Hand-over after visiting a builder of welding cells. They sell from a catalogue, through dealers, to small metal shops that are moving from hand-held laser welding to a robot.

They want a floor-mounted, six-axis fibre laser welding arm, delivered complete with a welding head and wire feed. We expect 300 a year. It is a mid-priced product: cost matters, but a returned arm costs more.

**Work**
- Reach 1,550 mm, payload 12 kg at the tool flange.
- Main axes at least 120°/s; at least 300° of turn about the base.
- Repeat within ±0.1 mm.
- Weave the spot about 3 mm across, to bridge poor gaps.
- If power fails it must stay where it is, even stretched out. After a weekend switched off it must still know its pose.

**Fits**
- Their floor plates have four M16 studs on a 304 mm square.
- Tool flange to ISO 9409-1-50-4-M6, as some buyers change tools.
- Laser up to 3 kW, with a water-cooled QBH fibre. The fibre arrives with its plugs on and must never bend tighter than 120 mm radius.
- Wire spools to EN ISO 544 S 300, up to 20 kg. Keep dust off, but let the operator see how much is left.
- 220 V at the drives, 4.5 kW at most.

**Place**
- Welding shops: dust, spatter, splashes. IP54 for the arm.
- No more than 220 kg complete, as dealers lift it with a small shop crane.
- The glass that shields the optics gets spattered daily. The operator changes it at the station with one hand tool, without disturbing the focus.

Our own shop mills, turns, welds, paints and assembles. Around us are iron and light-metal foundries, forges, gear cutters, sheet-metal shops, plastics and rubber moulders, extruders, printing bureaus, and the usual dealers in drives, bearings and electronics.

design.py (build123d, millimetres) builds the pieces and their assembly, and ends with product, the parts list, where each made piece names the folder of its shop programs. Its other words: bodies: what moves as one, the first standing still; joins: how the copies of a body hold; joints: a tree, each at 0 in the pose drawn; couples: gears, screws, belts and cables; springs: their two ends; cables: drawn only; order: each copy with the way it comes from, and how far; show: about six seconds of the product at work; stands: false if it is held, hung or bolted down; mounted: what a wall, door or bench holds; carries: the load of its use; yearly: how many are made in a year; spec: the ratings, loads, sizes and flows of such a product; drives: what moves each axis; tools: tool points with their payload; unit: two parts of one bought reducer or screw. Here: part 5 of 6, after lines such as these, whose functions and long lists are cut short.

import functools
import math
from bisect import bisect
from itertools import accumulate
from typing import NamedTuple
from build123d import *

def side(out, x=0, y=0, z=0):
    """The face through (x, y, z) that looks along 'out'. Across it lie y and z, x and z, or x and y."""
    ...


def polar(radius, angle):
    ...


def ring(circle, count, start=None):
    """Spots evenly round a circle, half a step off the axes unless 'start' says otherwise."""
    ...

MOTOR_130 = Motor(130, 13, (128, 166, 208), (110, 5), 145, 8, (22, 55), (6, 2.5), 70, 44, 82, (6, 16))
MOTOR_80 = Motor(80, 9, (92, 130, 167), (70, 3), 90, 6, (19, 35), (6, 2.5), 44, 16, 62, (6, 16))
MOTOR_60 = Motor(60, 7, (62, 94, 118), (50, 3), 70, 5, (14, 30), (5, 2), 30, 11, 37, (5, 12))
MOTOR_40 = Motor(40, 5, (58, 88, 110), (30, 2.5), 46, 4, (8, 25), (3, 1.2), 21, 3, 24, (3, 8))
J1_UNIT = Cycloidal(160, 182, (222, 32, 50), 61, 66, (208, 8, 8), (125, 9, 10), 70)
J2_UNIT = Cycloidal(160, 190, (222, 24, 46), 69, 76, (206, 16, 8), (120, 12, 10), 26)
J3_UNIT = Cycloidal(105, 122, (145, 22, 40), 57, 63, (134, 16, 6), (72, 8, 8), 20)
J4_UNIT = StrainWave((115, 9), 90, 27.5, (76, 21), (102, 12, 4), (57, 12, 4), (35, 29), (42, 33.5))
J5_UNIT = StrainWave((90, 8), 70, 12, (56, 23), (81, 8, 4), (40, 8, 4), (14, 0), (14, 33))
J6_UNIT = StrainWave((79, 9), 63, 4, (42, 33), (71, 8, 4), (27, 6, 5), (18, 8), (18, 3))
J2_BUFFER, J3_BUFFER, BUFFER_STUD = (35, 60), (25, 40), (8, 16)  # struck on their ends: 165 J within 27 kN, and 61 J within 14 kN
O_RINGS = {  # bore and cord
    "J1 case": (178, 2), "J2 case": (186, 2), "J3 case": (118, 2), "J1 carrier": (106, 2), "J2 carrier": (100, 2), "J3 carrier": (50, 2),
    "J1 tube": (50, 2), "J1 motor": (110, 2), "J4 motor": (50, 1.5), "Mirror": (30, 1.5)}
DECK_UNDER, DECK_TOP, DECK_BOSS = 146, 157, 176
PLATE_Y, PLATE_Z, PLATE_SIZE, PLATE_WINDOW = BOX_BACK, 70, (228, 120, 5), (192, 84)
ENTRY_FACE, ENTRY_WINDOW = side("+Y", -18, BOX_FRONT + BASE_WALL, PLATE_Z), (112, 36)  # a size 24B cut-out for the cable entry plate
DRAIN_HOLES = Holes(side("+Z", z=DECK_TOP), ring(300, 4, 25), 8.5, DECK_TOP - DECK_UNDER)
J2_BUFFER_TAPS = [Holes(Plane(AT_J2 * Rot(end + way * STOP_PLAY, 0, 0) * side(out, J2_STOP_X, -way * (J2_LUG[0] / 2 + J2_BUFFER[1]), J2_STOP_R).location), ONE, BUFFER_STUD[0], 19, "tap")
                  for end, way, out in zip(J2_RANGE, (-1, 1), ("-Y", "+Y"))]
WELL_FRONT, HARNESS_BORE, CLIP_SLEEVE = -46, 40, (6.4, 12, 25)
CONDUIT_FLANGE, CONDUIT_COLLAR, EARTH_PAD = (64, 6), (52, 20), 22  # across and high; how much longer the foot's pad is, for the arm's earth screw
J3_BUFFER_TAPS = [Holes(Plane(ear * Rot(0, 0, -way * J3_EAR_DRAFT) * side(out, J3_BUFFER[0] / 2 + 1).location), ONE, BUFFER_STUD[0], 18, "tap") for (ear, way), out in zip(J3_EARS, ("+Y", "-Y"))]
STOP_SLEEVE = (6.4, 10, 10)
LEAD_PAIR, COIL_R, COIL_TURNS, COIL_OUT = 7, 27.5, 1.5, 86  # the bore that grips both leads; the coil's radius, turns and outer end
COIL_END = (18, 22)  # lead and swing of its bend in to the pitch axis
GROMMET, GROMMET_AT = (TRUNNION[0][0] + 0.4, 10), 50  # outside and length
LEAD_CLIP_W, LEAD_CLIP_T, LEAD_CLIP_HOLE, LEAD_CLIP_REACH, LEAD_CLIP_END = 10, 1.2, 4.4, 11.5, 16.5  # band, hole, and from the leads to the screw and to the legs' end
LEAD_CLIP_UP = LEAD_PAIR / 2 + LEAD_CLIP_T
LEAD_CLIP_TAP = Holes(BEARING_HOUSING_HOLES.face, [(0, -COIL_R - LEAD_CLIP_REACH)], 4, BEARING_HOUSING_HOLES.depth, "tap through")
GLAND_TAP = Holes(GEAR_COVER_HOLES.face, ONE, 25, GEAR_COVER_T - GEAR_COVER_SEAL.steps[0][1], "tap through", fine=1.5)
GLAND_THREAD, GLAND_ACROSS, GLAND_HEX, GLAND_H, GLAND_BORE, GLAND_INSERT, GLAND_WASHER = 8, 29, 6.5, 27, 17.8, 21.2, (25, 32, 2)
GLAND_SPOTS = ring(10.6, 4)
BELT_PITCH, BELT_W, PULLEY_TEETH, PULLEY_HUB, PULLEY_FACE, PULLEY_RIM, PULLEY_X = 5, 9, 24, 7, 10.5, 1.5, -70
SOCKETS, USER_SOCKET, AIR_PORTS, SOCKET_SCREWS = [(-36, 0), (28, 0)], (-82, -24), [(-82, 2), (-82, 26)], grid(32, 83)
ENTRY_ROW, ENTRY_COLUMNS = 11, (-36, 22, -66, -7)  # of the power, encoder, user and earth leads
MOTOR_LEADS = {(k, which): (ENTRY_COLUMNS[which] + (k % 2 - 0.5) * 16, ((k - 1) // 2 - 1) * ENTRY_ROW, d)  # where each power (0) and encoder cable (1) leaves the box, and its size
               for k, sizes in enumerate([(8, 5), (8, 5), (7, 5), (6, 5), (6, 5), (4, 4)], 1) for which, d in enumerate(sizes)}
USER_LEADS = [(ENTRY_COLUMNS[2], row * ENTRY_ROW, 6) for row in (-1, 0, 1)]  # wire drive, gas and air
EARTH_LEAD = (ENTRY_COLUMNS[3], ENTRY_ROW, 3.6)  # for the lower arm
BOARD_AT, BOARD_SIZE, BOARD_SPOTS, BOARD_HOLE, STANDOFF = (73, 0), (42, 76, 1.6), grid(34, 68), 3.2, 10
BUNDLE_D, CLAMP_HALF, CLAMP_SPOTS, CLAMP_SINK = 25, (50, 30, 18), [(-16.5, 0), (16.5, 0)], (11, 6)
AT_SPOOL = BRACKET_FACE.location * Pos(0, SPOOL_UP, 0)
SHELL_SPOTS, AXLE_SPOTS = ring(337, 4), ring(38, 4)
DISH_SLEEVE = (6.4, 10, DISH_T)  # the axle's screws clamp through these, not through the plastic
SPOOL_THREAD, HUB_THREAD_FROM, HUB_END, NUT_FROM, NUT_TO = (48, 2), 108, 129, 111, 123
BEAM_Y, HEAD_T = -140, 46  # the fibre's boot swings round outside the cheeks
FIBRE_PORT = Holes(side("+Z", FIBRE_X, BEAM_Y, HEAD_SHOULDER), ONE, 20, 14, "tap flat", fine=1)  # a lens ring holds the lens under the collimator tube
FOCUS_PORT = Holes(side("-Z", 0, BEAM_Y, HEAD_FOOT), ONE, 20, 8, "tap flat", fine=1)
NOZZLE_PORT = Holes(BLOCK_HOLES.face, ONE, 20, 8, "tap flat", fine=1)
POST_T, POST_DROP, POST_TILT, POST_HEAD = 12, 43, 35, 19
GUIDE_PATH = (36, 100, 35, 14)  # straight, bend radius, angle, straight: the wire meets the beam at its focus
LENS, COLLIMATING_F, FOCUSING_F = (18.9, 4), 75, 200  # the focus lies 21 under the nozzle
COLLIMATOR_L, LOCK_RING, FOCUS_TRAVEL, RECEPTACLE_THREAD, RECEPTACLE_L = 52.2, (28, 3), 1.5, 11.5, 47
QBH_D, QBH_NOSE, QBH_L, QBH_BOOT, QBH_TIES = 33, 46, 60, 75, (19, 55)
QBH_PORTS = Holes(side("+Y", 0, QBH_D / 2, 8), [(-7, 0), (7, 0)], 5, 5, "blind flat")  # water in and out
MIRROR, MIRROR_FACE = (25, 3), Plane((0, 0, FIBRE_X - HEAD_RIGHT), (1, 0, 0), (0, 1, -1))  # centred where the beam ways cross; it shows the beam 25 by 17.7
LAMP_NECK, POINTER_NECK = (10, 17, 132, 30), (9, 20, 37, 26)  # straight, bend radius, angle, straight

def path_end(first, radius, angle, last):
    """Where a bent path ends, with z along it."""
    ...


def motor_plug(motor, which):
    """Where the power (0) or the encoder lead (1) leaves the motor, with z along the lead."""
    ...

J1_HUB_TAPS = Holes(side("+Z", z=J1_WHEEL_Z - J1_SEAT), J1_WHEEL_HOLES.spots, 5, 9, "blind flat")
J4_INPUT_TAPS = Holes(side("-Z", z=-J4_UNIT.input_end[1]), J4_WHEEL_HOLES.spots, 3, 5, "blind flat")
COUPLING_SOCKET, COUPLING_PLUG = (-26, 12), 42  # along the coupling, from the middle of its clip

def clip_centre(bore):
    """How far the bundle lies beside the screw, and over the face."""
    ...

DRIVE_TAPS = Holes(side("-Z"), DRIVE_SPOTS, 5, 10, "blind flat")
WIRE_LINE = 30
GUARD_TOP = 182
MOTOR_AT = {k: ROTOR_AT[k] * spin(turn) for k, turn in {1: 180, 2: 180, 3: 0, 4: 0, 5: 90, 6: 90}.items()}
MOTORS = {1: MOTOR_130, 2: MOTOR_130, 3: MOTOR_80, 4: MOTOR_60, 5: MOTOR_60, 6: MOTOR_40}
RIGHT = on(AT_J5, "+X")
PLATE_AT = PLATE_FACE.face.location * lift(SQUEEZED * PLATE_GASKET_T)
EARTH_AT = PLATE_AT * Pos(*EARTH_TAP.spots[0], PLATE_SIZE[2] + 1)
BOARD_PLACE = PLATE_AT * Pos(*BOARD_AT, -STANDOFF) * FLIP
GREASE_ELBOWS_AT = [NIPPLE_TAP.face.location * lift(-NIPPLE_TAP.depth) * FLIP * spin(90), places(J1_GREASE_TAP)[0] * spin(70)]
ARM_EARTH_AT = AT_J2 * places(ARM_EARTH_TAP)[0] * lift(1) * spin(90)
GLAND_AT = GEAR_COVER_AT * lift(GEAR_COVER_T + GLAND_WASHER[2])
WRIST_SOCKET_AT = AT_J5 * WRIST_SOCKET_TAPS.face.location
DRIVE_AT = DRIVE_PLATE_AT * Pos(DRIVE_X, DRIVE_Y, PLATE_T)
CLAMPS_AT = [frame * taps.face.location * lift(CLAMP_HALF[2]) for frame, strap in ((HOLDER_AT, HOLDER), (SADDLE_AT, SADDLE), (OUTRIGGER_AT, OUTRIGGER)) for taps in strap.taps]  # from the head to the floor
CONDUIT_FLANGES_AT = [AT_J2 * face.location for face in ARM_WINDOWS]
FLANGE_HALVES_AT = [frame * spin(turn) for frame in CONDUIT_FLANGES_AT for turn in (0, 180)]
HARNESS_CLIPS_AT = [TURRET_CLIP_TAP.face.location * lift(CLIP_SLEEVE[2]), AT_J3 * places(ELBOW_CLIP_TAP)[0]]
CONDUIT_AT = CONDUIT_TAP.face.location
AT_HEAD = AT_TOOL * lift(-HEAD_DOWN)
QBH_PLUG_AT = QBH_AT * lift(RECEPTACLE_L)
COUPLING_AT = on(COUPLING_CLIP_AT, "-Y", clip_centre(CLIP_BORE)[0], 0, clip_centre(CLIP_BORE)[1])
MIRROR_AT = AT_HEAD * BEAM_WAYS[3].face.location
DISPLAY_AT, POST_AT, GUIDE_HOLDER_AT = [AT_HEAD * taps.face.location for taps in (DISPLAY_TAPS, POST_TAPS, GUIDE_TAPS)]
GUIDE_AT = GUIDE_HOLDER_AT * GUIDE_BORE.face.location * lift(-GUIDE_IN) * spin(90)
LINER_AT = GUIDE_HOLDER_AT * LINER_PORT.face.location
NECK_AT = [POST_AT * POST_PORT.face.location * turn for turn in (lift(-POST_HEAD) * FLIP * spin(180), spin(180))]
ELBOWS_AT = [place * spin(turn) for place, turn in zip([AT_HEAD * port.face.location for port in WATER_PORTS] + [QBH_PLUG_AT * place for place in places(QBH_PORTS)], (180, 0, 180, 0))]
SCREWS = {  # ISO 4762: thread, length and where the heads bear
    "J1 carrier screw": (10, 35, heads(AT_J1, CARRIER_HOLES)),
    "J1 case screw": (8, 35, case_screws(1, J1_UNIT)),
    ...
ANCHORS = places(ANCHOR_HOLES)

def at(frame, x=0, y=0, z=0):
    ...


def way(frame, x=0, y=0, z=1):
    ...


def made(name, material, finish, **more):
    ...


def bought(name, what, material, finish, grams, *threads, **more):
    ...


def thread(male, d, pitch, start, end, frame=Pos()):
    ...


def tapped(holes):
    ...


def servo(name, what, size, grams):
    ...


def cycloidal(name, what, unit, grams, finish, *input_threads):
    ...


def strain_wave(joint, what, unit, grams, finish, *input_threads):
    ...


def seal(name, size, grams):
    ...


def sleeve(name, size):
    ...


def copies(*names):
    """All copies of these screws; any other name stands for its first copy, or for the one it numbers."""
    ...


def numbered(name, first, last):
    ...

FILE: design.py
def clamps(*numbers):
    """The lower half, upper half and screws of these hose clamps."""
    return [copy for k in numbers for name in ("Hose clamp half", "Hose clamp screw with thread lock") for copy in numbered(name, 2 * k - 1, 2 * k)]


MOTOR_NAMES = {1: ("2 kW", 1), 2: ("2 kW", 2), 3: ("750 W", 1), 4: ("200 W", 1), 5: ("200 W", 2), 6: ("100 W", 1)}


def motor(k, *parts):
    return [f"Motor {MOTOR_NAMES[k][0]} {part}-{MOTOR_NAMES[k][1]}" for part in parts or ("stator", "brake", "encoder", "rotor")]


def fixed(k):
    return motor(k, "stator", "brake", "encoder")


def reducer(k, *parts):
    return [f"J{k} reducer {part}-1" for part in parts or ("case", "main bearings", "discs", "carrier", "input")]


def wave(k):
    return reducer(k, "housing", "output") + [f"J{k} wave generator-1"]


def put(names, direction=None, travel=60, **more):
    step = {"put": copies(*([names] if isinstance(names, str) else names)), **more}
    return {**step, "from": list(direction), "travel": travel} if direction else step


def drive_in(*names, past=4):
    """A step for each of these groups of screws, along their axes."""
    return [put(name, way(SCREWS[name][2][0]), SCREWS[name][1] + past) for name in names]


def o_rings(k, input_side, output_side):
    """These two and the dowel go on a cycloidal reducer before it is fitted."""
    return [put(f"J{k} case O-ring-1", input_side, 35), put(f"J{k} carrier O-ring-1", output_side, 5), put(f"Carrier dowel-{k}", output_side, 16)]


def from_sides(names, spots, along, aside):
    """Two steps for a ring of pieces, which come in from the left or the right and then along their axes."""
    return [put([name for name, spot in zip(names, spots) if spot.position.X * hand > 0], path=[way(spots[0], z=along), [hand * aside, 0, 0]]) for hand in (1, -1)]


def close_clamp(k):
    """The bundle is laid in between these steps."""
    lower, upper, *both = clamps(k)
    return [put(names, way(CLAMPS_AT[k - 1]), travel) for names, travel in ((lower, 10), (upper, 10), (both, 40))]


def group(name, steps, direction, travel):
    return [{"group": name, "steps": steps}, put(f"@{name}", direction, travel)]


def mouth_of(port):
    """A point just inside a port of the head, under its fitting."""
    return at(AT_HEAD * port.face.location, z=-6)


def hinge(name, parent, child, frame, limits=None, axis=None, **more):
    return {"name": name, "type": "hinge", "on": parent, "moves": child, "at": at(frame), "axis": list(axis or way(frame)), **({"range": list(limits)} if limits else {}), **more}


UP, DOWN, LEFTWARD, RIGHTWARD, FRONT, REAR = (0, 0, 1), (0, 0, -1), (-1, 0, 0), (1, 0, 0), (0, -1, 0), (0, 1, 0)
BLUE, GREY, STEEL = "#0a78dc paint", "#8c8d92 anodised aluminium", "bright steel"
CAST_AL, BAR_AL, GEAR_STEEL, SHEET = "aluminium A356", "aluminium 6061-T6", "alloy steel 42CrMo4", "mild steel S235"
QBH = "QBH fibre connector, 3 kW, water cooled, with boot and M20x1 bayonet receptacle"
J4_BEARING_NAME, BUFFER = "thin section ball bearing 61820 C3, 100 x 125 x 13, radial, 18.3 kN", "#0a64c8 plastic"
WRIST_CONNECTOR, HEAD_COUPLING = "keyed connector, 12 contacts, 250 V 3 A, screw-down socket and plug", "keyed circular coupling M23, 19 pins, 60 V 3 A, socket and plug"
GLAND = "brass cable gland M25 x 1.5, IP68, with sealing washer and slit insert for four cables of 4 to 6 mm"
LAMP, POINTER = "blue LED spot lamp 12 V 3 W on a flexible neck, M8x1", "alignment laser 12 V 5 mW on a flexible neck, M8x1"

# The foundry heat treats the A356 castings to T6 before they are machined, which their steps leave out
# Short sharp edges on base and elbow housing are broken with a file before painting, which is not drawn
# All cap screws are class 12.9; those in metal joints go in with medium thread lock
# Lip seals are drawn at their nominal sizes, without the 0.2 by which their rubber skin is pressed in
PIECES = {
    **made("Base", "cast iron", BLUE), **made("Turret", "ductile iron", BLUE), **made("Lower arm", CAST_AL, BLUE), **made("Elbow housing", CAST_AL, BLUE),
    **made("Forearm tube", CAST_AL, BLUE), **made("Fork", CAST_AL, BLUE), **made("Cheek cover", CAST_AL, BLUE), **made("Wrist body", CAST_AL, BLUE),
    **made("J1 centre gear", GEAR_STEEL, STEEL), **made("J1 pinion", GEAR_STEEL, STEEL), **made("J4 gear", GEAR_STEEL, STEEL), **made("J4 pinion", GEAR_STEEL, STEEL),
    **made("End washer", "steel C45", STEEL), **made("J1 stop pin", "structural steel S355", "zinc steel"), **made("J1 cable tube", "steel C45", STEEL), **made("J4 cable tube", "steel C45", STEEL),
    **made("J4 output ring", BAR_AL, "#0a78dc anodised aluminium"), **made("J4 gear cover", BAR_AL, BLUE, threads=tapped(GLAND_TAP)), **made("J5 motor plate", SHEET, "zinc steel"),
    **made("Trunnion", "steel C45", STEEL), **made("Bearing housing", BAR_AL, "aluminium"), **made("J6 motor adapter", BAR_AL, BLUE), **made("Tool flange", "steel C45", "nickel"),
    **made("Connector plate", SHEET, "zinc steel"), **made("Battery board", "FR4", "green plastic"),
    **made("Gear cover gasket", "rubber NBR", "black rubber"), **made("Cheek gasket", "rubber NBR", "black rubber"), **made("Plate gasket", "rubber NBR", "black rubber"),
    **made("Wire drive plate", SHEET, "black paint"), **made("Spool bracket", SHEET, "black paint"), **made("Spool gusset", SHEET, "black paint"),
    **made("Hose holder", SHEET, "black paint"), **made("Hose saddle", SHEET, "black paint"), **made("Hose outrigger", SHEET, "black paint"),
    **made("Drag spring", "spring steel", STEEL), **made("Spool axle", "steel C45", "zinc steel"), **made("Spool dish", "PETG", "clear"), **made("Spool cover", "PETG", "clear"),
    **made("Spool hub", "acetal (POM)", "black plastic", threads=[thread(True, *SPOOL_THREAD, HUB_THREAD_FROM, HUB_END)]), **made("Spool nut", "acetal (POM)", "black plastic", threads=[thread(False, *SPOOL_THREAD, NUT_FROM, NUT_TO)]),
    **made("Head adapter", BAR_AL, "aluminium"), **made("Head body", BAR_AL, GREY, threads=tapped(FIBRE_PORT) + tapped(FOCUS_PORT)),
    **made("Window block", BAR_AL, GREY, threads=tapped(NOZZLE_PORT)), **made("Window drawer", BAR_AL, GREY), **made("Display case", BAR_AL, GREY),
    **made("Collimator tube", BAR_AL, "aluminium", threads=[thread(True, 20, 1, -6.8, -2), thread(False, 20, 1, COLLIMATOR_L, COLLIMATOR_L - 10)]), **made("Lens ring", BAR_AL, "aluminium", threads=[thread(True, 20, 1, 0, 5)]),
    **made("Mirror holder", BAR_AL, "aluminium"), **made("Lamp post", BAR_AL, "aluminium"), **made("Wire guide holder", BAR_AL, "aluminium"),
    **made("Nozzle tube", "stainless steel 303", "stainless steel", threads=[thread(True, 20, 1, -6.5, -2), thread(False, 12, 1, 106, 97)]),
    **made("Nozzle", "copper", "copper", threads=[thread(True, 12, 1, -7, -2)]), **made("Wire guide", "stainless steel 304", "stainless steel"),
    **servo("Motor 2 kW", "130 frame, 2 kW, 7.7 N m, 2500 rpm rated and 3000 at most, 220 V 7.5 A, with 24 V brake 12 N m", MOTOR_130, 9200),
    **servo("Motor 750 W", "80 frame, 750 W, 2.4 N m, 3000 rpm, 220 V 4.2 A, with 24 V brake 3.2 N m", MOTOR_80, 3400),
    **servo("Motor 200 W", "60 frame, 200 W, 0.64 N m, 3000 rpm, 220 V 1.6 A, with 24 V brake 1.3 N m", MOTOR_60, 1400),
    **servo("Motor 100 W", "40 frame, 100 W, 0.32 N m, 3000 rpm rated and 6000 at most, 220 V 1.1 A, with 24 V brake 0.32 N m", MOTOR_40, 700),
    # J1's bearings take 700 N m standing and about 1400 in a move at full reach; such a unit bears twice its rating for a moment, which covers J2's peak in an emergency stop
    **cycloidal("J1 reducer", "hollow two-stage cycloidal reducer 222 x 66, 35 to 1, 490 N m, tilting moment 1764 N m", J1_UNIT, 13600, "grey steel", *tapped(J1_HUB_TAPS)),
    **cycloidal("J2 reducer", "two-stage cycloidal reducer 222 x 76, 121 to 1, 784 N m, tilting moment 2156 N m", J2_UNIT, 13100, BLUE),
    **cycloidal("J3 reducer", "two-stage cycloidal reducer 145 x 63, 126 to 1, 245 N m, tilting moment 784 N m", J3_UNIT, 4700, BLUE),
    **strain_wave("J4", "strain wave reducer, hollow unit 25, 50 to 1, 39 N m, bore 29, with crossed roller bearing", J4_UNIT, 2050, "grey steel", *tapped(J4_INPUT_TAPS)),
    **strain_wave("J5", "strain wave reducer, unit 20 with input shaft, 80 to 1, 34 N m, with crossed roller bearing", J5_UNIT, 1100, "grey steel"),
    **strain_wave("J6", "strain wave reducer, cup unit 17, 50 to 1, 16 N m, with crossed roller bearing", J6_UNIT, 680, BLUE),
    **seal("J1 lip seal", "50 x 72 x 8", 36), **seal("J2 lip seal", "40 x 62 x 7", 27), **seal("J3 lip seal", "30 x 47 x 7", 16),
    **seal("J4 rear lip seal", "25 x 40 x 7", 12), **seal("J4 front lip seal", "105 x 130 x 12", 100),
    **{name: entry for kind, grams in (("Plain", 42), ("Flanged", 48)) for name, entry in bought(
        f"{kind} pulley", f"timing pulley HTD 5M, 24 teeth, 9 mm belt, {kind.lower()}, bore 14, keyway", "aluminium 6061", "aluminium", grams, thread(False, 4, 0.7, 7, 13.4, side("+Y", z=PULLEY_HUB / 2).location)).items()},
    **bought("J4 bearing inner ring", J4_BEARING_NAME, "bearing steel", "ground steel", 145), **bought("J4 bearing outer ring", J4_BEARING_NAME, "bearing steel", "ground steel", 160),
    **bought("Toothed belt", "timing belt HTD 5M, 9 wide, endless, 500 long, 100 teeth", "rubber", "black rubber", 16, flexible=True),
    **bought("Support bearing inner ring", "sealed ball bearing 6806-2RS, 30 x 42 x 7", "bearing steel", "ground steel", 10),
    **bought("Support bearing outer ring", "sealed ball bearing 6806-2RS, 30 x 42 x 7", "bearing steel", "ground steel", 15),
    **bought("Circlip", "shaft circlip DIN 471 30 x 1.5", "spring steel", "blackened steel", 3, flexible=True),
    **bought("J4 snap ring", "flat wire snap ring SW 100 for a 100 mm shaft, groove 98 x 2.65", "spring steel", "blackened steel", 21, flexible=True),
    **bought("J1 stop buffer", "polyurethane buffer ring 62 x 30, 90 Shore A, for a 22 mm pin", "TPU", BUFFER, 95),
    **bought("J2 stop buffer", "polyurethane buffer 35 x 60, 90 Shore A, on a steel plate with an M8 x 16 stud", "TPU", BUFFER, 88, thread(True, 8, 1.25, -BUFFER_STUD[1], 0)),
    **bought("J3 stop buffer", "polyurethane buffer 25 x 40, 90 Shore A, on a steel plate with an M8 x 16 stud", "TPU", BUFFER, 36, thread(True, 8, 1.25, -BUFFER_STUD[1], 0)),
    **sleeve("Stop sleeve", STOP_SLEEVE), **sleeve("Dish sleeve", DISH_SLEEVE), **sleeve("Clip sleeve", CLIP_SLEEVE),
    **bought("Eye bolt", "eye bolt DIN580 M12, 340 kg", "forged steel C15E", BLUE, 163, thread(True, 12, 1.75, -20.5, 0)),
    **bought("Grease nipple", "grease nipple M6, DIN 71412 A, straight", "steel", "zinc steel", 3, thread(True, 6, 1, -5.5, 0)),
    **bought("Grease plug", "screw plug DIN 908 M10x1", "steel", BLUE, 7, thread(True, 10, 1, -8, 0)),
    **bought("Port plug", "taper plug DIN 906 M10x1", "steel", "zinc steel", 4, thread(True, 10, 1, -8, 0)),
    **bought("Power socket", "heavy-duty socket 10B with two levers, 42 crimp contacts and earth, 250 V 10 A", "aluminium", "grey paint", 215),
    **bought("Encoder socket", "heavy-duty socket 10B with two levers, 42 signal contacts, keyed, 50 V 5 A", "aluminium", "grey paint", 205),
    **bought("Cable entry plate", "push-in membrane cable entry plate for a 112 x 36 cut-out, IP54", "rubber", "black rubber", 70, flexible=True),
    **bought("Wrist socket", WRIST_CONNECTOR, "PA66", "black plastic", 8), **bought("Wrist plug", WRIST_CONNECTOR, "PA66", "black plastic", 6),
    **bought("Head socket", HEAD_COUPLING, "zinc", "black paint", 50), **bought("Head plug", HEAD_COUPLING, "zinc", "black paint", 45),
    **bought("Cable tie", "cable tie 3.6 x 140, nylon, 180 N", "pa66", "white plastic", 0.7, flexible=True),
    **bought("User socket", "circular panel socket M20, 16 pins, 60 V 3 A", "brass", "nickel", 28, thread(True, 20, 1, -13, 0)),
    **bought("User socket nut", "panel nut M20x1", "brass", "nickel", 4, thread(False, 20, 1, 0, 3)),
    **bought("Air union", "push-in bulkhead union M14x1, 6 mm tube, 10 bar", "brass", "nickel", 26, thread(True, 14, 1, -18, 0)),
    **bought("Air union nut", "panel nut M14x1", "brass", "nickel", 3, thread(False, 14, 1, 0, 4)),
    **bought("Earth terminal", "crimp ring terminal M5, yellow, 4-6 mm2", "copper, tinned", "tin", 1.41),
    **bought("Earth terminal sleeve", "crimp ring terminal M5, yellow, 4-6 mm2", "pvc", "yellow plastic", 0.19),
    **bought("Standoff", "male-female hexagon standoff M3 x 10 + 3", "brass", "brass", 2, thread(True, 3, 0.5, -3, 0), thread(False, 3, 0.5, STANDOFF, STANDOFF - 6)),

    **bought("Gland body", GLAND, "brass", "nickel", 44, thread(True, GLAND_TAP.d, GLAND_TAP.pitch, -GLAND_THREAD, 0), thread(True, GLAND_TAP.d, GLAND_TAP.pitch, GLAND_HEX, 0.6 * GLAND_H)),
    **bought("Gland nut", GLAND, "brass", "nickel", 36, thread(False, GLAND_TAP.d, GLAND_TAP.pitch, GLAND_HEX + 1, 0.7 * GLAND_H)),
    **bought("Gland insert", GLAND, "rubber NBR", "black rubber", 6), **bought("Gland washer", GLAND, "PA66", "white plastic", 0.7),
    **bought("Hose clamp half", "half of a split pipe clamp DIN 3015-1, group 3, 25 mm", "polypropylene", "black plastic", 11),
    **bought("Conduit flange half", "half of a split wall flange for size 40 corrugated conduit", "PA66", "black plastic", 16),
    **bought("Hose clip", "rubber-lined pipe clip 25 mm, M6", "steel", "zinc steel", 15), **bought("Harness clip", "rubber-lined pipe clip 40 mm, M6", "steel", "zinc steel", 26),
    **bought("Lead clip", "nylon P-clip 7 mm, 10 wide, M4, black", "pa6", "black plastic", 0.7, flexible=True),
    **bought("Trunnion grommet", "slit cable grommet 20 x 10, bore 7, the sealing insert of an M25 gland", "rubber NBR", "black rubber", 3.5),
    **bought("Wire drive", "wire drive 24 V 80 W with encoder, for 0.8 to 1.6 mm wire", "aluminium", "black paint", 1900, *tapped(DRIVE_TAPS)),
    **bought("Conduit fitting", "wire conduit fitting M10 with spring guard", "steel", "nickel", 150, thread(True, 10, 1.5, -10, 0)),
    **bought("Collimating lens", f"fused silica lens 19 mm, f {COLLIMATING_F}, coated for 1070 nm", "glass", "clear", 3),
    **bought("Focusing lens", f"fused silica lens 19 mm, f {FOCUSING_F}, coated for 1070 nm", "glass", "clear", 3),
    **bought("Protective window", "fused silica protective window 25 x 2", "glass", "clear", 2),
    **bought("Fixed mirror", "dielectric mirror 25 x 3, 45 degrees, near infrared", "glass", "chrome", 3),
    **bought("Window seal", "spring-energised PTFE face seal 21 x 25.3 x 2.2", "PTFE", "white plastic", 0.5, flexible=True),
    **bought("Focus lock ring", "lock ring M20x1, 28 x 3", "aluminium", "black paint", 2.5, thread(False, 20, 1, 0, LOCK_RING[1])),
    **bought("Fibre receptacle", QBH, "aluminium", "aluminium", 70, thread(True, 20, 1, -RECEPTACLE_THREAD, 0)),
    **bought("Fibre plug", QBH, "stainless steel", "black plastic", 220, *tapped(QBH_PORTS)),
    **bought("Wobble motor", "galvanometer 15 V 1 A with dichroic mirror 24 x 17", "aluminium", "black paint", 90),
    **bought("Camera", "seam camera 12 V 1 W, M20x1 mount", "aluminium", "black paint", 60, thread(True, 20, 1, -6, 0)),
    **bought("Display", "touch display module 2.4 inch, 12 V 1 W", "glass", "#9fdcff plastic", 30),
    **bought("Water elbow", "compact push-in elbow M5, 6 mm tube, 10 bar", "PBT", "#1f55d8 plastic", 6, thread(True, 5, 0.8, -4, 0)),
    **bought("Grease elbow", "compact push-in elbow M6 taper, 6 mm tube, 10 bar", "brass", "nickel", 9, thread(True, 6, 1, -4, 0)),
    **bought("Gas fitting", "slim push-in gas fitting M5, 6 mm tube, 10 bar", "brass", "nickel", 6, thread(True, 5, 0.8, -4, 0)),
    **bought("Liner fitting", "slim push-in fitting M5, 6 mm tube", "brass", "nickel", 6, thread(True, 5, 0.8, -4, 0)),
    **bought("Wire tip", "wire feed tip M4 for 1.2 mm wire", "copper", "copper", 2, thread(True, 4, 0.7, -5, 0)),
    **bought("Lead grommet", "rubber push-in grommet for a 6.5 mm hole", "rubber", "black rubber", 0.1, flexible=True),
    **bought("Lamp gooseneck", LAMP, "steel", "chrome", 24, thread(True, 8, 1, -6, 0), thread(True, 8, 1, 0, 6, path_end(*LAMP_NECK))),
    **bought("Pointer gooseneck", POINTER, "steel", "chrome", 20, thread(True, 8, 1, -6, 0), thread(True, 8, 1, 0, 6, path_end(*POINTER_NECK))),
    **bought("Lamp", LAMP, "aluminium", "aluminium", 35, thread(False, 8, 1, 0, 7)),
    **bought("Alignment laser", POINTER, "aluminium", "aluminium", 5, thread(False, 8, 1, 0, 7)),
    **{name: {"bought": size} for name, size in {
        "Anchor stud": "ROD M16x50", "Anchor washer": "ISO7089 M16", "Anchor nut": "ISO4032 M16", "Earth washer": "ISO7089 M5", "Cover dowel": "ISO2338 5x16", "Flange dowel": "ISO2338 6x12",
        "Carrier dowel": "ISO2338 8x20", "Forearm dowel": "ISO2338 5x12", "Head dowel": "ISO2338 5x12",
        "J2 carrier washer": "ISO7089 M10", "J3 carrier washer": "ISO7089 M8", "Mirror set screw": "ISO4026 M3x5",
        "Pinion set screw": "ISO4026 M5x8", "Pulley set screw": "ISO4026 M4x6", "Guide set screw": "ISO4026 M4x5", "Shell nut": "ISO10511 M3",
        "Lead clip washer": "ISO7089 M4", "Drag washer": "ISO7089 M10", "Axle nut": "ISO7040 M10"}.items()},
    **{f"{name} O-ring": {"bought": f"ORING {bore:g}x{cord:g}"} for name, (bore, cord) in O_RINGS.items()},
    **{name: {"bought": f"ISO4762 M{d}x{length}", **({"finish": BLUE} if name in ("J2 case screw", "J3 case screw", "J6 case screw") else {})} for name, (d, length, _) in SCREWS.items()},
}

# The discs of a cycloidal reducer orbit on their cranks, but are listed with the carrier that they turn with
BODIES = {
    "base": ["Base-1"],
    "turret": copies("Turret", "Eye bolt", *numbered("Port plug", 1, 2), "Port plug-7", "J1 case O-ring-1", "J2 case O-ring-1", "J1 motor O-ring-1", "Clip sleeve", "Harness clip-1", "Turret clip screw",
                     *reducer(1, "case", "main bearings"), "J1 case screw", "J1 lip seal", *fixed(1), "J1 motor screw", *reducer(2, "case", "main bearings"),
                     "J2 case screw", "J2 lip seal", *fixed(2), "J2 motor screw", *numbered("J2 stop buffer", 1, 2), "Spool bracket", "Spool gusset",
                     "Bracket screw with thread lock", "Spool dish", "Spool cover", "Shell screw", *numbered("Shell nut", 1, 4), "Spool axle", "Axle screw", "Drag washer", "Drag spring", "Axle nut",
                     "Conduit fitting", *numbered("Dish sleeve", 1, 4), "Hose outrigger", "Outrigger screw", *clamps(5)),
    "lower arm": copies("Lower arm", *numbered("Port plug", 3, 4), *reducer(2, "carrier", "discs"), "J2 carrier screw", *reducer(3, "carrier", "discs"), "J3 carrier screw",
                        *numbered("J2 carrier washer", 1, 12), *numbered("J3 carrier washer", 1, 8), *numbered("Carrier dowel", 2, 3),
                        "J2 carrier O-ring-1", "J3 carrier O-ring-1", "Hose saddle", "Saddle screw", *clamps(3, 4), *numbered("Conduit flange half", 1, 4), "Conduit flange screw",
                        "Earth washer-2", "Earth terminal-2", "Earth terminal sleeve-2", "Arm earth screw"),
    "elbow": copies("Elbow housing", "Grease plug", *numbered("Port plug", 5, 6), *reducer(3, "case", "main bearings"), "J3 case screw", "J3 lip seal", *fixed(3), "J3 motor screw",
                    *numbered("J3 stop buffer", 1, 2), "Port plug-8", "J4 bearing outer ring", "Gland washer", "Gland body", "Gland insert", "Gland nut",
                    "J4 reducer housing", "J4 case screw", "J4 gear cover", "Gear cover screw", *numbered("Cover dowel", 1, 2), "J4 rear lip seal",
                    "J4 front lip seal", "J3 case O-ring-1", "J4 motor O-ring-1", "Gear cover gasket", "Harness clip-2", "Clip screw", "Hose holder", *clamps(1, 2),
                    *fixed(4), "J4 motor screw", "Wire drive plate", "Drive plate screw", "Wire drive", "Wire drive screw"),
    "forearm": copies("J4 reducer output", "J4 output ring", "Stop sleeve", "J4 stop screw", "Output ring screw", "J4 cable tube", "J4 tube screw", "Forearm tube", "Forearm screw", "Fork", *numbered("Cheek cover", 1, 2),
                      *numbered("Cheek gasket", 1, 2), "Cover screw", "J5 reducer housing", "J5 case screw", *fixed(5), "J5 motor screw", "J5 motor plate", "Motor plate screw", "Toothed belt", "Bearing housing",
                      "Bearing housing screw", "Support bearing outer ring", "J4 snap ring", "Lead clip", "Lead clip washer", "Lead clip screw with thread lock",
                      "J4 bearing inner ring", *numbered("Forearm dowel", 1, 2), "Wrist socket", "Wrist plug", "Wrist socket screw"),
    "wrist": copies("J5 reducer output", "Wrist body", "Wrist screw", "Trunnion", "Trunnion screw", "Support bearing inner ring", "Circlip", "Trunnion grommet", "J6 motor adapter", *fixed(6),
                    "J6 motor screw", "J6 reducer housing", "J6 case screw"),
    "tool": copies("J6 reducer output", "Tool flange", "Flange screw", "Flange dowel", "Head adapter", "Adapter screw", "Head body", "Head screw", "Window block", "Block screw",
                   "Window drawer", "Protective window", "Drawer screw", "Collimating lens", "Focusing lens", "Window seal", *numbered("Lens ring", 1, 2), "Collimator tube", "Fibre receptacle", "Fibre plug", "Mirror holder",
                   "Mirror screw", "Fixed mirror", "Wobble motor", "Wobble motor screw", "Camera", "Display", "Display case", "Display screw", "Nozzle tube", "Nozzle",
                   *numbered("Water elbow", 1, 4), *numbered("Head dowel", 1, 2), "Hose clip-1", "Coupling clip screw", "Head socket", "Head plug", "Focus lock ring", *numbered("Cable tie", 1, 2),
                   "Mirror O-ring-1", *numbered("Mirror set screw", 1, 3), "Gas fitting", "Lamp post", "Post screw", "Lead grommet", "Lamp gooseneck", "Lamp", "Pointer gooseneck", "Alignment laser", "Wire guide holder",
                   "Guide holder screw", "Wire guide", "Wire tip", "Liner fitting", "Guide set screw"),
    "J1 input": copies("J1 reducer input", "J1 centre gear", "J1 gear screw"),
    "J1 rotor": copies(*motor(1, "rotor"), "J1 pinion", "End washer", "J1 pinion screw"),
    "J2 rotor": copies(*motor(2, "rotor"), "J2 reducer input", "J2 input screw"),
    "J3 rotor": copies(*motor(3, "rotor"), "J3 reducer input", "J3 input screw"),
    "J4 input": copies("J4 wave generator", "J4 gear", "J4 gear screw"),
    "J4 rotor": copies(*motor(4, "rotor"), "J4 pinion", "Pinion set screw"),
    "J5 input": copies("J5 wave generator", "Plain pulley-1", "Pulley set screw-1"),
    "J5 rotor": copies(*motor(5, "rotor"), "Flanged pulley-1", "Pulley set screw-2"),
    "J6 rotor": copies(*motor(6, "rotor"), "J6 wave generator", "J6 input screw with thread lock"),
    "spool": copies("Spool hub", "Spool nut"),
}

SPOOL_OUT = way(AT_SPOOL)
ORDER = [
    put("Base"), put("Grease nipple", LEFTWARD, 10), put("J1 stop pin", UP, 40), put("J1 stop buffer", UP, 50), put("Cable entry plate", REAR, 100),
    put("Grease elbow-1", RIGHTWARD, 8), put("Grease elbow-2", DOWN, 8),
    *group("turret", [
        put("Turret"), put("Eye bolt", UP, 25), put("J1 lip seal", DOWN, 12), put("Port plug-7", UP, 12),
        *group("J1 gearing", [put(reducer(1)), *o_rings(1, UP, DOWN), put("J1 centre gear", UP, 20), *drive_in("J1 gear screw")], DOWN, 60), *drive_in("J1 case screw")], UP, 90),
    *drive_in("J1 carrier screw"), *group("J1 tube", [put("J1 cable tube"), put("J1 tube O-ring-1", UP, 155)], DOWN, 160), *drive_in("J1 tube screw"),
    put("Clip sleeve", UP, 50), put("Harness clip-1", UP, 50), *drive_in("Turret clip screw"), put("J1 motor O-ring-1", UP, 5),
    *group("J1 motor", [put(motor(1)), put("J1 pinion", DOWN, 60), put("End washer", DOWN, 10), *drive_in("J1 pinion screw")], UP, 160), *drive_in("J1 motor screw"),
    *group("J2 gearing", [put(reducer(2)[:-1]), *o_rings(2, RIGHTWARD, LEFTWARD)], LEFTWARD, 110), *drive_in("J2 case screw"), put("J2 lip seal", RIGHTWARD, 100), put(numbered("Port plug", 1, 2), RIGHTWARD, 100),
    *group("J2 motor", [put(motor(2)), put("J2 reducer input", LEFTWARD, 55), put("J2 input screw", LEFTWARD, 85)], RIGHTWARD, 220), *drive_in("J2 motor screw"),
    *[put(f"J2 stop buffer-{k}", way(tap.face.location), 20) for k, tap in enumerate(J2_BUFFER_TAPS, 1)],
    put("Lower arm", LEFTWARD, 50), put(numbered("J2 carrier washer", 1, 12), LEFTWARD, 150), *drive_in("J2 carrier screw"),
    *group("elbow", [
        put("Elbow housing"), put("Grease plug", FRONT, 12),
        *group("J3 gearing", [put(reducer(3)[:-1]), *o_rings(3, RIGHTWARD, LEFTWARD)], LEFTWARD, 110), *drive_in("J3 case screw"), put("J3 lip seal", RIGHTWARD, 20),
        put(numbered("Port plug", 5, 6), RIGHTWARD, 12),
        *group("J3 motor", [put(motor(3)), put("J3 reducer input", LEFTWARD, 35), put("J3 input screw", LEFTWARD, 85)], RIGHTWARD, 180), *drive_in("J3 motor screw", past=160),
        *[put(f"J3 stop buffer-{k}", way(tap.face.location), 20) for k, tap in enumerate(J3_BUFFER_TAPS, 1)],
        *group("J4 gearing", [put(wave(4)), put("J4 gear", REAR, 20), *drive_in("J4 gear screw")], FRONT, 150), *drive_in("J4 case screw"),
        put(numbered("Cover dowel", 1, 2), REAR, 12), put("Gear cover gasket", REAR, 20),
        *group("gear cover", [put("J4 gear cover"), put("J4 rear lip seal", FRONT, 12), put(["Gland washer", "Gland body", "Gland insert", "Gland nut"], REAR, 12)], REAR, 20), *drive_in("Gear cover screw"),
        put("Port plug-8", REAR, 12), put("J4 motor O-ring-1", REAR, 5),
        *group("J4 motor", [put(motor(4)), put("J4 pinion", FRONT, 35), put("Pinion set screw", UP, 12)], REAR, 50), *drive_in("J4 motor screw"),
        # A split shim under the ring's flange pushes the seal home. The ring comes out again with bearing and seal on it
        *group("J4 output", [put("J4 output ring"), put("J4 front lip seal", REAR, 75), put(["J4 bearing inner ring", "J4 bearing outer ring"], REAR, 62), put("J4 snap ring", REAR, 48)], FRONT, 80),
        *drive_in("Output ring screw"), put("J4 cable tube", FRONT, 185), *drive_in("J4 tube screw"),
        put("Stop sleeve", DOWN, 5), *drive_in("J4 stop screw")], RIGHTWARD, 50),
    put(numbered("J3 carrier washer", 1, 8), LEFTWARD, 110), *drive_in("J3 carrier screw"), put(numbered("Port plug", 3, 4), LEFTWARD, 160),
    *group("forearm tube", [put("Forearm tube"), put("Forearm dowel-1", REAR, 10), put("Forearm dowel-2", FRONT, 10)], FRONT, 20),
    *from_sides(numbered("Forearm screw", 1, 8), SCREWS["Forearm screw"][2][:8], 28, 60),
    *group("fork", [
        put("Fork"), put("Wrist body", FRONT, 120),
        *group("J5 gearing", [put(wave(5)), put("Plain pulley-1", LEFTWARD, 25), put("Pulley set screw-1", DOWN, 15)], LEFTWARD, 60), *drive_in("J5 case screw", "Wrist screw"),
        *group("J6 drive", [put("J6 motor adapter"), put(motor(6), UP, 30), *drive_in("J6 motor screw"), put("J6 wave generator", DOWN, 20), *drive_in("J6 input screw with thread lock", past=10)], DOWN, 120),
        put(wave(6)[:-1], DOWN, 30), *drive_in("J6 case screw"),
        # The J6 motor's flying leads are drawn out through the wrist's open side, and the trunnion goes on over them
        put("Trunnion", RIGHTWARD, 60), *drive_in("Trunnion screw"), put("Bearing housing", RIGHTWARD, 45), *drive_in("Bearing housing screw"),
        put(["Support bearing inner ring", "Support bearing outer ring"], RIGHTWARD, 35), put("Circlip", RIGHTWARD, 30),
        put("Trunnion grommet", RIGHTWARD, 35), put("Lead clip", RIGHTWARD, 30), put("Lead clip washer", RIGHTWARD, 30), *drive_in("Lead clip screw with thread lock"),
        put(["Wrist socket", "Wrist plug"], RIGHTWARD, 35), *drive_in("Wrist socket screw"),
        *group("tool flange", [put("Tool flange"), put("Flange dowel", DOWN, 12)], DOWN, 10), *drive_in("Flange screw"),
        *group("J5 motor", [put("J5 motor plate"), put(motor(5), RIGHTWARD, 35), *drive_in("J5 motor screw"), put("Flanged pulley-1", LEFTWARD, 25), put("Pulley set screw-2", DOWN, 15)], LEFTWARD, 150),
        put("Toothed belt", in_place="wound"),  # the endless belt is hooked over the flanged pulley and slid on to the plain one, with the motor plate loose
        *drive_in("Motor plate screw")], FRONT, 20),
    *from_sides(numbered("Forearm screw", 9, 16), SCREWS["Forearm screw"][2][8:], 28, 70),
    put("Cheek gasket-1", LEFTWARD, 20), put("Cheek cover-1", LEFTWARD, 20), put(numbered("Cover screw", 1, 8), LEFTWARD, 25),
    put("Cheek gasket-2", RIGHTWARD, 20), put("Cheek cover-2", RIGHTWARD, 20), put(numbered("Cover screw", 9, 16), RIGHTWARD, 25),
    put("Plate gasket", REAR, 10),
    *group("connectors", [
        put("Connector plate"), put(["Power socket", "Encoder socket"], REAR, 25), *drive_in("Socket screw"), put(["User socket", "Air union-1", "Air union-2"], REAR, 22),
        put(["User socket nut", "Air union nut-1", "Air union nut-2"], FRONT, 20), put("Earth washer", REAR, 5), put(["Earth terminal", "Earth terminal sleeve"], REAR, 5), *drive_in("Earth screw"),
        put(numbered("Standoff", 1, 4), FRONT, 8), put("Battery board", FRONT, 10), *drive_in("Board screw")], REAR, 30), *drive_in("Plate screw"),
    put("Head adapter", DOWN, 12), *drive_in("Adapter screw"), put(numbered("Head dowel", 1, 2), FRONT, 10),
    *group("head", [
        put("Head body"), put("Collimating lens", UP, 20), put("Lens ring-2", UP, 20), put("Collimator tube", UP, 12), put("Focusing lens", DOWN, 20), put("Lens ring", DOWN, 12),
        *group("fibre connector", [put(["Fibre receptacle", "Fibre plug"]), put("Focus lock ring", DOWN, 12)], UP, 12), put(numbered("Water elbow", 3, 4), REAR, 8), put(numbered("Cable tie", 1, 2), in_place="tied"),
        put("Water elbow-2", RIGHTWARD, 8), put("Mirror O-ring-1", RIGHTWARD, 5),
        *group("mirror", [put("Mirror holder"), put("Fixed mirror", way(MIRROR_AT * MIRROR_FACE.location), 8), put(numbered("Mirror set screw", 1, 3), RIGHTWARD, 8)], RIGHTWARD, 35), *drive_in("Mirror screw"),
        put("Wobble motor", REAR, 36), *drive_in("Wobble motor screw"), put("Camera", UP, 10), put("Window block", DOWN, 10), *drive_in("Block screw"),
        *group("drawer", [put("Window drawer"), put("Protective window", UP, 6), put("Window seal", UP, 6)], FRONT, 45), *drive_in("Drawer screw"), put("Nozzle tube", DOWN, 10), put("Nozzle", DOWN, 10),
        put("Water elbow-1", LEFTWARD, 8), put("Gas fitting", LEFTWARD, 8), put("Lamp post", FRONT, 10), *drive_in("Post screw"), put("Lead grommet", FRONT, 5),
        put(["Lamp gooseneck", "Lamp"], way(NECK_AT[0]), 8), put(["Pointer gooseneck", "Alignment laser"], way(NECK_AT[1]), 8),
        *group("wire guide", [put("Wire guide holder"), put("Liner fitting", UP, 8), put("Wire guide", DOWN, 12), put("Guide set screw", REAR, 10),
                              put("Wire tip", way(GUIDE_AT * path_end(*GUIDE_PATH)), 8)], REAR, 30), *drive_in("Guide holder screw")], FRONT, 60),
    *drive_in("Head screw"), put("Display", FRONT, 10), put("Display case", FRONT, 18), *drive_in("Display screw"),
    *group("coupling", [put("Hose clip-1"), put(["Head socket", "Head plug"], UP, 40)], LEFTWARD, 20), *drive_in("Coupling clip screw"),
    *group("wire drive", [put("Wire drive plate"), put("Wire drive", UP, 10), *drive_in("Wire drive screw")], UP, 10), put("Hose holder", UP, 10), *drive_in("Drive plate screw"),
    *group("spool bracket", [put("Spool bracket"), put("Spool gusset", LEFTWARD, 20)], UP, 10), *drive_in("Bracket screw with thread lock"),
    put("Spool dish", path=[way(AT_SPOOL, z=2), [0, 400, 0]]), put(numbered("Dish sleeve", 1, 4), SPOOL_OUT, 30), put("Conduit fitting", UP, 25),
    put("Spool axle", SPOOL_OUT, 30), *drive_in("Axle screw"), put("Spool hub", SPOOL_OUT, 115), put("Drag washer", SPOOL_OUT, 38),
    put("Drag spring", SPOOL_OUT, 38), put("Axle nut", SPOOL_OUT, 30), put("Spool nut", SPOOL_OUT, 22), put("Spool cover", SPOOL_OUT, 110), *drive_in("Shell screw"),
    *[put(f"Shell nut-{k}", path=[way(AT_SPOOL, z=-8), [0, math.copysign(200, u), 0]]) for k, (u, _) in enumerate(SHELL_SPOTS, 1)],
    *[put(f"Conduit flange half-{k}", way(frame, x=1, z=0), 25) for k, frame in enumerate(FLANGE_HALVES_AT, 1)], *drive_in("Conduit flange screw"),
    put("Harness clip-2", way(HARNESS_CLIPS_AT[1]), 5), *drive_in("Clip screw"),
    put("Earth washer-2", REAR, 5), put(["Earth terminal-2", "Earth terminal sleeve-2"], REAR, 5), *drive_in("Arm earth screw"),
    put("Hose saddle", REAR, 10), *drive_in("Saddle screw"), put("Hose outrigger", UP, 10), *drive_in("Outrigger screw"), *[step for k in range(len(CLAMPS_AT)) for step in close_clamp(k + 1)],
    # On site the studs stand in the floor first, and the robot is lowered over them
    *[step for name in ("Anchor stud", "Anchor washer", "Anchor nut") for step in from_sides(numbered(name, 1, 4), ANCHORS, 48, 90)],
]


# ---------------------------------------------------------------- cables and hoses
def run(body, *corners):
    return [(body, *corner) for corner in corners]


class Course(list):
    """Points (body, place, heading) that a cable passes."""


def course(corners, radius=400):
    """The course through these corners, rounded as widely as they allow."""
    points = [Vector(corner[1:]) for corner in corners]
    legs = [b - a for a, b in zip(points, points[1:])]
    ways = [leg.normalized() for leg in legs]
    turns = [0, *((b - a).length / (b + a).length for a, b in zip(ways, ways[1:])), 0]
    room = [leg.length / max(a + b, 1e-6) for leg, a, b in zip(legs, turns, turns[1:])]
    through = Course([(corners[0][0], points[0], ways[0])])
    for k in range(1, len(legs)):
        r, before, turn = min(radius, room[k - 1], room[k]), ways[k - 1], 2 * math.atan(turns[k])
        inward, steps = (ways[k] - before * math.cos(turn)) / max(math.sin(turn), 1e-6), max(math.ceil(math.degrees(turn) / 20), 1)
        for angle in [turn * step / steps for step in range(steps + 1)]:
            point = points[k] + before * r * (math.sin(angle) - turns[k]) + inward * r * (1 - math.cos(angle))
            through.append((corners[k][0], point, before * math.cos(angle) + inward * math.sin(angle)))
    through.append((corners[-1][0], points[-1], ways[-1]))
    return through


def lane(beside, across, up):
    """A course that runs beside this one."""
    before = beside[0][2]
    offset, out = Plane((0, 0, 0), z_dir=before).from_local_coords((across, up)), Course()
    for body, point, heading in beside:
        mitre, before = (before + heading).normalized(), heading
        offset -= mitre * (2 * offset.dot(mitre))
        out.append((body, point + offset, heading))
    return out


def backward(along):
    return Course((body, point, -heading) for body, point, heading in reversed(along))


def cable(d, *parts, finish="black rubber", lead=36):
    """A cable along courses and corners by turns. It meets each course on a straight lead."""
    points = []
    for before, part, after in zip([None, *parts], parts, [*parts[1:], None]):
        if not isinstance(part, Course):
            start = [(before[-1][0], *(before[-1][1] + before[-1][2] * reach)) for reach in (0, lead)] if before else []
            end = [(after[0][0], *(after[0][1] - after[0][2] * reach)) for reach in (lead, 0)] if after else []
            part = course(start + part + end, 160)
        points += part
    through = points[:1]
    for body, point, heading in points[1:-1]:
        if body and min((point - through[-1][1]).length, (point - points[-1][1]).length) > min(d, 10):
            through.append((body, point, heading))
    return {"d": d, "finish": finish, "through": [[body, [round(v, 2) for v in point], [round(v, 4) for v in heading]] for body, point, heading in through + points[-1:]]}


def plug(body, k, which, lead, sideways=None):
    """The last corners into a motor's power (0) or encoder plug (1), straight or as an angle plug."""
    frame = MOTOR_AT[k] * motor_plug(MOTORS[k], which).location
    if sideways:
        r = MOTORS[k].frame * (0.075, 0.065)[which]
        return run(body, *[Vector(at(frame, z=-min(r, 5))) + Vector(sideways) * (r + reach) for reach in (lead, 0)])
    return run(body, at(frame, z=lead), at(frame))


def socket(spot, lead, depth):
    """The first corners: from the back of a socket, through the cable entry plate."""
    wall, inner = ENTRY_FACE.origin.Y - PLATE_AT.position.Y, PLATE_SIZE[2] - depth
    return run("base", *[at(PLATE_AT, *spot[:2], z) for z in (inner, inner - 14)], *[at(PLATE_AT, *lead[:2], z) for z in (wall + 18, wall + 4, wall - 10, wall - 32)])


def on_head(*corners):
    """Corners that are given from the beam's axis."""
    return run("tool", *[at(AT_HEAD, x, BEAM_Y + y, z) for x, y, z in corners])


def in_clamp(body, k, *reaches):
    """Corners on the axis of a hose clamp, from its middle toward the tip of its bracket."""
    return run(body, *[at(CLAMPS_AT[k], y=reach) for reach in reaches])


def in_flange(body, k, *reaches):
    return run(body, *[at(CONDUIT_FLANGES_AT[k], z=reach) for reach in reaches])


def in_clip(body, k, *reaches):
    beside, above = clip_centre(HARNESS_BORE)
    return run(body, *[at(HARNESS_CLIPS_AT[k], beside, reach, above) for reach in reaches])


# Ways through the robot. A corner on no body is free. Between two clamps the corners only show how a loop lies at rest
# The harness runs in one slit conduit from the turret's clip, through both flanges of the lower arm, to the elbow's clip.
# Its loops are 680 long across J2 and 620 across J3; in all of their ranges they stay slack and bend no tighter than R 65
RISER = course(run("base", (0, 66, 66), (0, 0, 66), (0, 0, 140), (0, 0, 280)) + run("turret", (0, 0, 296)))
J2_LOOP = course(in_clip("turret", 0, 20, -8, -73) + run("turret", (-75, 50, 520), (-75, 280, 435)) + in_flange(None, 0, 275) + in_flange("lower arm", 0, 70))
UP_THE_ARM = course(in_flange("lower arm", 0, 70, CONDUIT_COLLAR[1], 0, -22) + run("lower arm", (-224, -230, 434), (-200, -190, 760)) + in_flange("lower arm", 1, -97, 0))
J3_LOOP = course(in_flange("lower arm", 1, 0, CONDUIT_COLLAR[1]) + in_flange(None, 1, 205) + in_clip("elbow", 1, 385, 8, -8))
CONDUIT = Course(J2_LOOP + UP_THE_ARM + J3_LOOP)
TRUNK = Course(RISER + CONDUIT)
LANES = [(0, 0), *ring(15.4, 6), *ring(29.6, 12)]
# Fibre, hoses and head leads run in one sleeve, which five clamps hold on elbow, lower arm and turret. It does not slide: the slack for each joint lies in a free loop,
# 1250 long across the wrist, 1400 across J3 and 1350 across J2, and a bight of 2000 on the floor follows J1 outside the stop dog's track. The fibre keeps R 150, or R 135 at the very ends of the ranges
CLAMP_FACE = CLAMP_HALF[1] / 2
WRIST_LOOP = course(run("tool", *[at(QBH_PLUG_AT, z=QBH_BOOT + reach) for reach in (42, 54)]) + run(None, at(QBH_PLUG_AT, z=QBH_BOOT + 550)) + in_clamp("elbow", 0, 505, CLAMP_FACE, -CLAMP_FACE))
OVER_THE_ELBOW = course(in_clamp("elbow", 0, -CLAMP_FACE, -139.4) + in_clamp("elbow", 1, -CLAMP_FACE, CLAMP_FACE))
DOWN_THE_BACK = course(in_clamp("elbow", 1, CLAMP_FACE, 525) + run("elbow", (-150, 590, 1080)) + run(None, (-250, 350, 930)) + in_clamp("lower arm", 2, 145, CLAMP_FACE, -CLAMP_FACE, -170.7) + in_clamp("lower arm", 3, -CLAMP_FACE, CLAMP_FACE)
                       + in_clamp(None, 3, 155) + run("turret", (-430, 670, 500), (70, 590, 510)) + in_clamp("turret", 4, -175, -CLAMP_FACE, CLAMP_FACE, 115)
                       + run(None, (60, 700, 13)) + run("base", (140, 1340, 13), (-200, 1340, 13), (-200, 660, 13)))
DRESS = Course(WRIST_LOOP + OVER_THE_ELBOW + DOWN_THE_BACK)
DRESS_LANES = [(0, 0), *ring(16.6, 8)]


def trunk(number, along=TRUNK):
    return lane(along, *LANES[number])


def dress(number, along=DRESS):
    return lane(along, *DRESS_LANES[number])


def motor_cable(k, which, number, *tail):
    lead = MOTOR_LEADS[k, which]
    return cable(lead[2], socket((SOCKETS[which][0] - ENTRY_COLUMNS[which] + lead[0], lead[1]), lead, 18), trunk(number, RISER if k < 3 else TRUNK), sum(tail, []))


def roll(number):
    """Corners from the elbow's clip through the gland and the J4 cable tube."""
    _, _, z = at(GLAND_AT, *GLAND_SPOTS[number])
    return (run("elbow", (-84 + 7 * number, -124, z), (-62, -56 + 2 * number, z), *[at(GLAND_AT, *GLAND_SPOTS[number], reach) for reach in (76 + 2 * number, GLAND_H, -GLAND_THREAD)])
            + run("forearm", *[at(GLAND_AT, *GLAND_SPOTS[number], -reach) for reach in (110, 430)]))


def wrist_connector(x, y):
    return at(WRIST_SOCKET_AT, x, y, 6)


def slack_coil():
    """From the lead clip round the pitch axis, then in to that axis and through the trunnion's grommet. It winds up as J5 goes up."""
    low, mouth_at, wrap, (lead, swing) = LEAD_CLIP_TAP.face.origin.Z + LEAD_CLIP_UP, GROMMET_AT + GROMMET[1], round(360 * COIL_TURNS), COIL_END
    turns = [Vector(*polar(COIL_R, -90 - angle), low + (COIL_OUT - low) * math.sin(math.pi / 2 * angle / wrap) ** 2) for angle in range(0, wrap + 1, 15)]
    onward = Vector(polar(1, 180 - wrap))
    inward = Edge.make_bezier(turns[-1], turns[-1] + onward * lead, onward * swing + (0, 0, COIL_OUT), (0, 0, mouth_at + lead), (0, 0, mouth_at))
    return course(run("forearm", *[at(RIGHT, *point) for point in ((LEAD_CLIP_W, -COIL_R, low), *turns, *[inward @ (k / 10) for k in range(1, 10)])])
                  + run("wrist", at(RIGHT, z=mouth_at), at(RIGHT, z=GROMMET_AT)))


def flying_lead(up, tail):
    """One of the J6 motor's own leads, from the wrist connector through the slack coil to these corners."""
    coil = lane(slack_coil(), 0, -2 * up)
    _, y, z = coil[-1][1]
    return cable(4, run("forearm", wrist_connector(-29, 5 * up), wrist_connector(-42, 5 * up)), Course(coil + course(run("wrist", coil[-1][1], (tail[0][1], y, z)) + tail)), lead=30)


def coupling(u, v, below):
    """The last corners, up into the head's coupling."""
    return run("tool", *[at(COUPLING_AT, u, v, COUPLING_SOCKET[0] - reach) for reach in (below, 0)])


# Supply: the cabinet's six servo drivers (220 V 3~, 4.5 kW drawn, each with its breaker and current limit) feed the motors through the power socket:
# 7.5 A for J1 and J2 (4 x 1.5 mm2, two contacts a phase for the peaks), 4.2 A for J3 (4 x 0.75), 1.6 A or less for the wrist (4 x 0.5).
# The fourth core earths each motor, the earth screw the base, and a 4 mm2 lead the lower arm. Each power cable also has a pair for its 24 V brake, from the cabinet's fused 24 V 6 A supply.
# Power socket, 36 of 42 contacts: 24 for phases, 12 for brakes; the earth cores and that lead go to its earth contact.
# Encoder socket, 32 of 42: for each encoder 2 for 5 V 0.2 A, 2 for RS-485 and a screen; 2 more bring the battery board's fused 3.6 V to the encoders' battery pairs.
# User socket, 8 of 16: the wire drive (24 V 3.3 A, on doubled pins) and its encoder, from the laser's controller.
# Wrist connector, 12 of 12: the J6 motor's three phases and earth, its brake, and its encoder's supply, data and battery pairs.
# Head coupling, 15 of 19: wobble motor (15 V 1 A; 2 for the coil, 4 for its position), display (12 V; 4), lamp and alignment laser (12 V 0.3 A; 2 each), screen.
# That cable, and the camera's (12 V and video, with a plug of its own), run outside with the fibre to the laser's controller.
# Water, 2 l a minute: from the chiller through the fibre plug, then through the head body, and back.
# The stop buttons on pendant and cabinet open two contactors ahead of the drivers, drop all brakes and inhibit the laser.
# Each cable is drawn as one run from socket to plug
CABLES = [
    motor_cable(1, 0, 5, run("turret", (-90, 14, 345), (-104, 40, 400)), plug("turret", 1, 0, 30, FRONT)[1:]),
    motor_cable(1, 1, 15, run("turret", (-54, 24, 345), (-54, 24, 440), (-54, 60, 477)), plug("turret", 1, 1, 30, FRONT)[1:]),
    motor_cable(2, 0, 2, run("turret", (70, 4, 340), (128, -8, 400)), plug("turret", 2, 0, 60, REAR)),
    motor_cable(2, 1, 10, run("turret", (60, 16, 350), (142, -4, 420), (150, -150, 340)), plug("turret", 2, 1, 56)),
    motor_cable(3, 0, 1, run("elbow", (-20, -124, 1150), (60, -124, 1150)), plug("elbow", 3, 0, 50)),
    motor_cable(3, 1, 7, run("elbow", (-20, -117, 1143), (120, -117, 1143)), plug("elbow", 3, 1, 50)),
    motor_cable(4, 0, 6, plug("elbow", 4, 0, 30, FRONT)),
    motor_cable(4, 1, 8, run("elbow", (-20, -108, 1156), (48, -108, 1156), (48, -28, 1142)), plug("elbow", 4, 1, 26)),
    motor_cable(5, 0, 0, roll(0), plug("forearm", 5, 0, 40)),
    motor_cable(5, 1, 11, roll(1), run("forearm", (20, -670, 1250)), plug("forearm", 5, 1, 14)),
    *[motor_cable(6, which, number, roll(2 + which), run("forearm", (8, -675, 1250 + 22 * up), (42, -715, 1250 + 28 * up), (68, -743, 1250 + 22 * up), wrist_connector(30, 5 * up), wrist_connector(13, 5 * up)))
      for which, number, up in ((0, 12, 1), (1, 13, -1))],
    flying_lead(1, run("wrist", (23, -925, 1238))), flying_lead(-1, plug("wrist", 6, 1, 12.3)),  # J6 power and encoder
    cable(3, run("base", at(BOARD_PLACE, -12, 0, 9), at(BOARD_PLACE, -12, 0, 34), at(PLATE_AT, SOCKETS[1][0], 24, -44), at(PLATE_AT, SOCKETS[1][0], 24, -13)), finish="red plastic"),  # battery lead
    cable(3.6, run("base", at(EARTH_AT, 13, 0, 2.8), at(EARTH_AT, 60, 0, 2.8), (135, 300, 3), (135, 420, 3)), finish="#9ac31c plastic"),  # earth
    cable(EARTH_LEAD[2], socket((SOCKETS[0][0] + 10, 24), EARTH_LEAD, 18), trunk(9, Course(RISER + J2_LOOP)), run("lower arm", *[at(ARM_EARTH_AT, reach, 0, 2.8) for reach in (56, 13)]),
          finish="#9ac31c plastic", lead=16),  # the lower arm's earth, out of the conduit's slit
    cable(6, run("base", at(GREASE_ELBOWS_AT[0], 0, 12, 8.5), (-165, -50, 186), *[(*DRAIN_HOLES.spots[2], z) for z in (186, DECK_TOP, DECK_UNDER, 126)], at(GREASE_ELBOWS_AT[1], 0, 12, 8.5)), finish="white plastic"),  # grease
    cable(6, socket(USER_SOCKET, USER_LEADS[0], 13), trunk(3), run("elbow", (-60, -112, 1296), *[at(DRIVE_AT, 43, y, z) for y, z in ((70, -30), (70, WIRE_LINE), (10, WIRE_LINE))])),  # wire drive
    cable(5, on_head((0, 63, -95), (0, 106, -95), (-33, 106, -98)) + coupling(3, 3, 50)),  # wobble motor
    cable(4, on_head((-7, -25.5, -48), (-45, -27, -48), (-45, 10, -75)) + coupling(-3, -3.5, 35)),  # display
    *[cable(1.5, lane(course(run("tool", at(neck, z=-6), *[at(POST_AT, 0, -POST_DROP, z) for z in (POST_T / 2, POST_T + 7)]) + on_head((10, -47, -192), (20, -45, -122), (-42, -33, -102 + 3 * k))
                             + coupling(-3, 1.5 + 3 * k, 55), 160), *core), finish="#a8602c plastic") for k, neck in enumerate(NECK_AT) for core in ring(1.6, 2)],  # lamp and alignment laser, two leads each
    cable(7, run("tool", *[at(COUPLING_AT, z=COUPLING_PLUG + reach) for reach in (0, 22)]) + on_head((30, 10, 112)), dress(4)),  # head cable, on to the laser's controller
    cable(4, on_head((8, 0, 48), (8, 0, 68), (38, 22, 112)), dress(3)),  # camera, likewise
    cable(6, socket(AIR_PORTS[0], USER_LEADS[1], 18), trunk(4), run("elbow", (-84, -112, 1310), (-84, 0, 1335)), backward(dress(5, Course(WRIST_LOOP + OVER_THE_ELBOW))),
          on_head((30, -4, 112), (-44, 0, 22), (-54, 0, -62), (-56, 0, -141), (-30, 0, -141))),  # shield gas
    cable(6, socket(AIR_PORTS[1], USER_LEADS[2], 18), trunk(14), run("elbow", (-70, -112, 1304), *[at(DRIVE_AT, -24, y, z) for y, z in ((104, -28), (104, 43), (46, 43))]), finish="#1f55d8 plastic"),  # air, to blow the liner through
    cable(10, course(run("tool", *[at(QBH_PLUG_AT, z=QBH_BOOT + reach) for reach in (0, 20)])), DRESS),  # fibre, on to the laser source
    cable(6, run("tool", at(ELBOWS_AT[2], 0, 12, 8.5), at(ELBOWS_AT[2], 0, 50, 8.5)), dress(2), finish="white plastic"),  # water in
    cable(6, run("tool", *[at(ELBOWS_AT[3], 0, reach, 8.5) for reach in (12, 45)], *[at(ELBOWS_AT[1], 0, reach, 8.5) for reach in (45, 12)]), finish="white plastic"),  # from the plug to the head body

    cable(6, run("tool", at(ELBOWS_AT[0], 0, 12, 8.5), at(ELBOWS_AT[0], 0, 35, 8.5)) + on_head((-28, -17, 35), (33, -19, 112)), dress(6), finish="white plastic"),  # water out
    cable(QBH_D + 1, run("tool", at(QBH_PLUG_AT, z=QBH_L), at(QBH_PLUG_AT, z=QBH_BOOT + 54))),  # cuff over the boot
    cable(BUNDLE_D, DRESS),  # sleeve
    cable(HARNESS_BORE, CONDUIT),
    cable(9, run("turret", at(CONDUIT_AT, z=GUARD_TOP - 4), (270, 30, 870), (325, 110, 925), (365, 380, 880), (315, 520, 820), (180, 560, 835)) + run(None, (-15, 540, 885))
          + run("elbow", (5, 470, 1180), *[at(DRIVE_AT, 0, y, WIRE_LINE) for y in (480, 60)])),  # wire conduit, with a loop to the rear that pays out over J2 and J3
    cable(6, run("tool", at(LINER_AT, z=4), at(LINER_AT, z=40)) + on_head((70, 44, -50), (76, 36, 70), (74, 16, 118)), dress(1, WRIST_LOOP),
          run("elbow", *[at(DRIVE_AT, 0, y, WIRE_LINE) for y in (-150, -60)])),  # wire liner
]
product = {
    "name": "Six-axis fibre laser welding robot arm",
    "yearly": 300,
    "pieces": PIECES,
    "bodies": BODIES,
    # Dowels are m6 in H7 holes, and are drawn at their nominal size
    "joins": [["Spool gusset-1", "Spool bracket-1", "weld"], ["Fixed mirror-1", "Mirror holder-1", "glue"], ["J1 lip seal-1", "Turret-1", "press"], ["J2 lip seal-1", "Turret-1", "press"],
              ["J3 lip seal-1", "Elbow housing-1", "press"], ["J4 front lip seal-1", "Elbow housing-1", "press"], ["J4 rear lip seal-1", "J4 gear cover-1", "press"],
              ["Cover dowel-1", "Elbow housing-1", "press"], ["Cover dowel-2", "Elbow housing-1", "press"], ["Flange dowel-1", "Tool flange-1", "press"],
              ["Support bearing outer ring-1", "Bearing housing-1", "press"], ["Circlip-1", "Trunnion-1", "snap"], ["Lead grommet-1", "Lamp post-1", "press"],
              ["J4 bearing inner ring-1", "J4 output ring-1", "press"], ["J4 snap ring-1", "J4 output ring-1", "snap"],
              ["Window seal-1", "Window drawer-1", "press"], ["Cable entry plate-1", "Base-1", "press"], ["Head socket-1", "Hose clip-1", "clamp"],
              ["J1 stop pin-1", "Base-1", "press"], ["J1 stop buffer-1", "J1 stop pin-1", "press"], ["Trunnion grommet-1", "Trunnion-1", "press"],
              *[[f"Carrier dowel-{k}", f"J{k} reducer carrier-1", "press"] for k in (1, 2, 3)],
              *[[f"{name}-{k}", other, how] for k in (1, 2) for name, other, how in (
                  ("Forearm dowel", "Forearm tube-1", "press"), ("Head dowel", "Head adapter-1", "press"), ("Cable tie", "Fibre plug-1", "tie"))]],
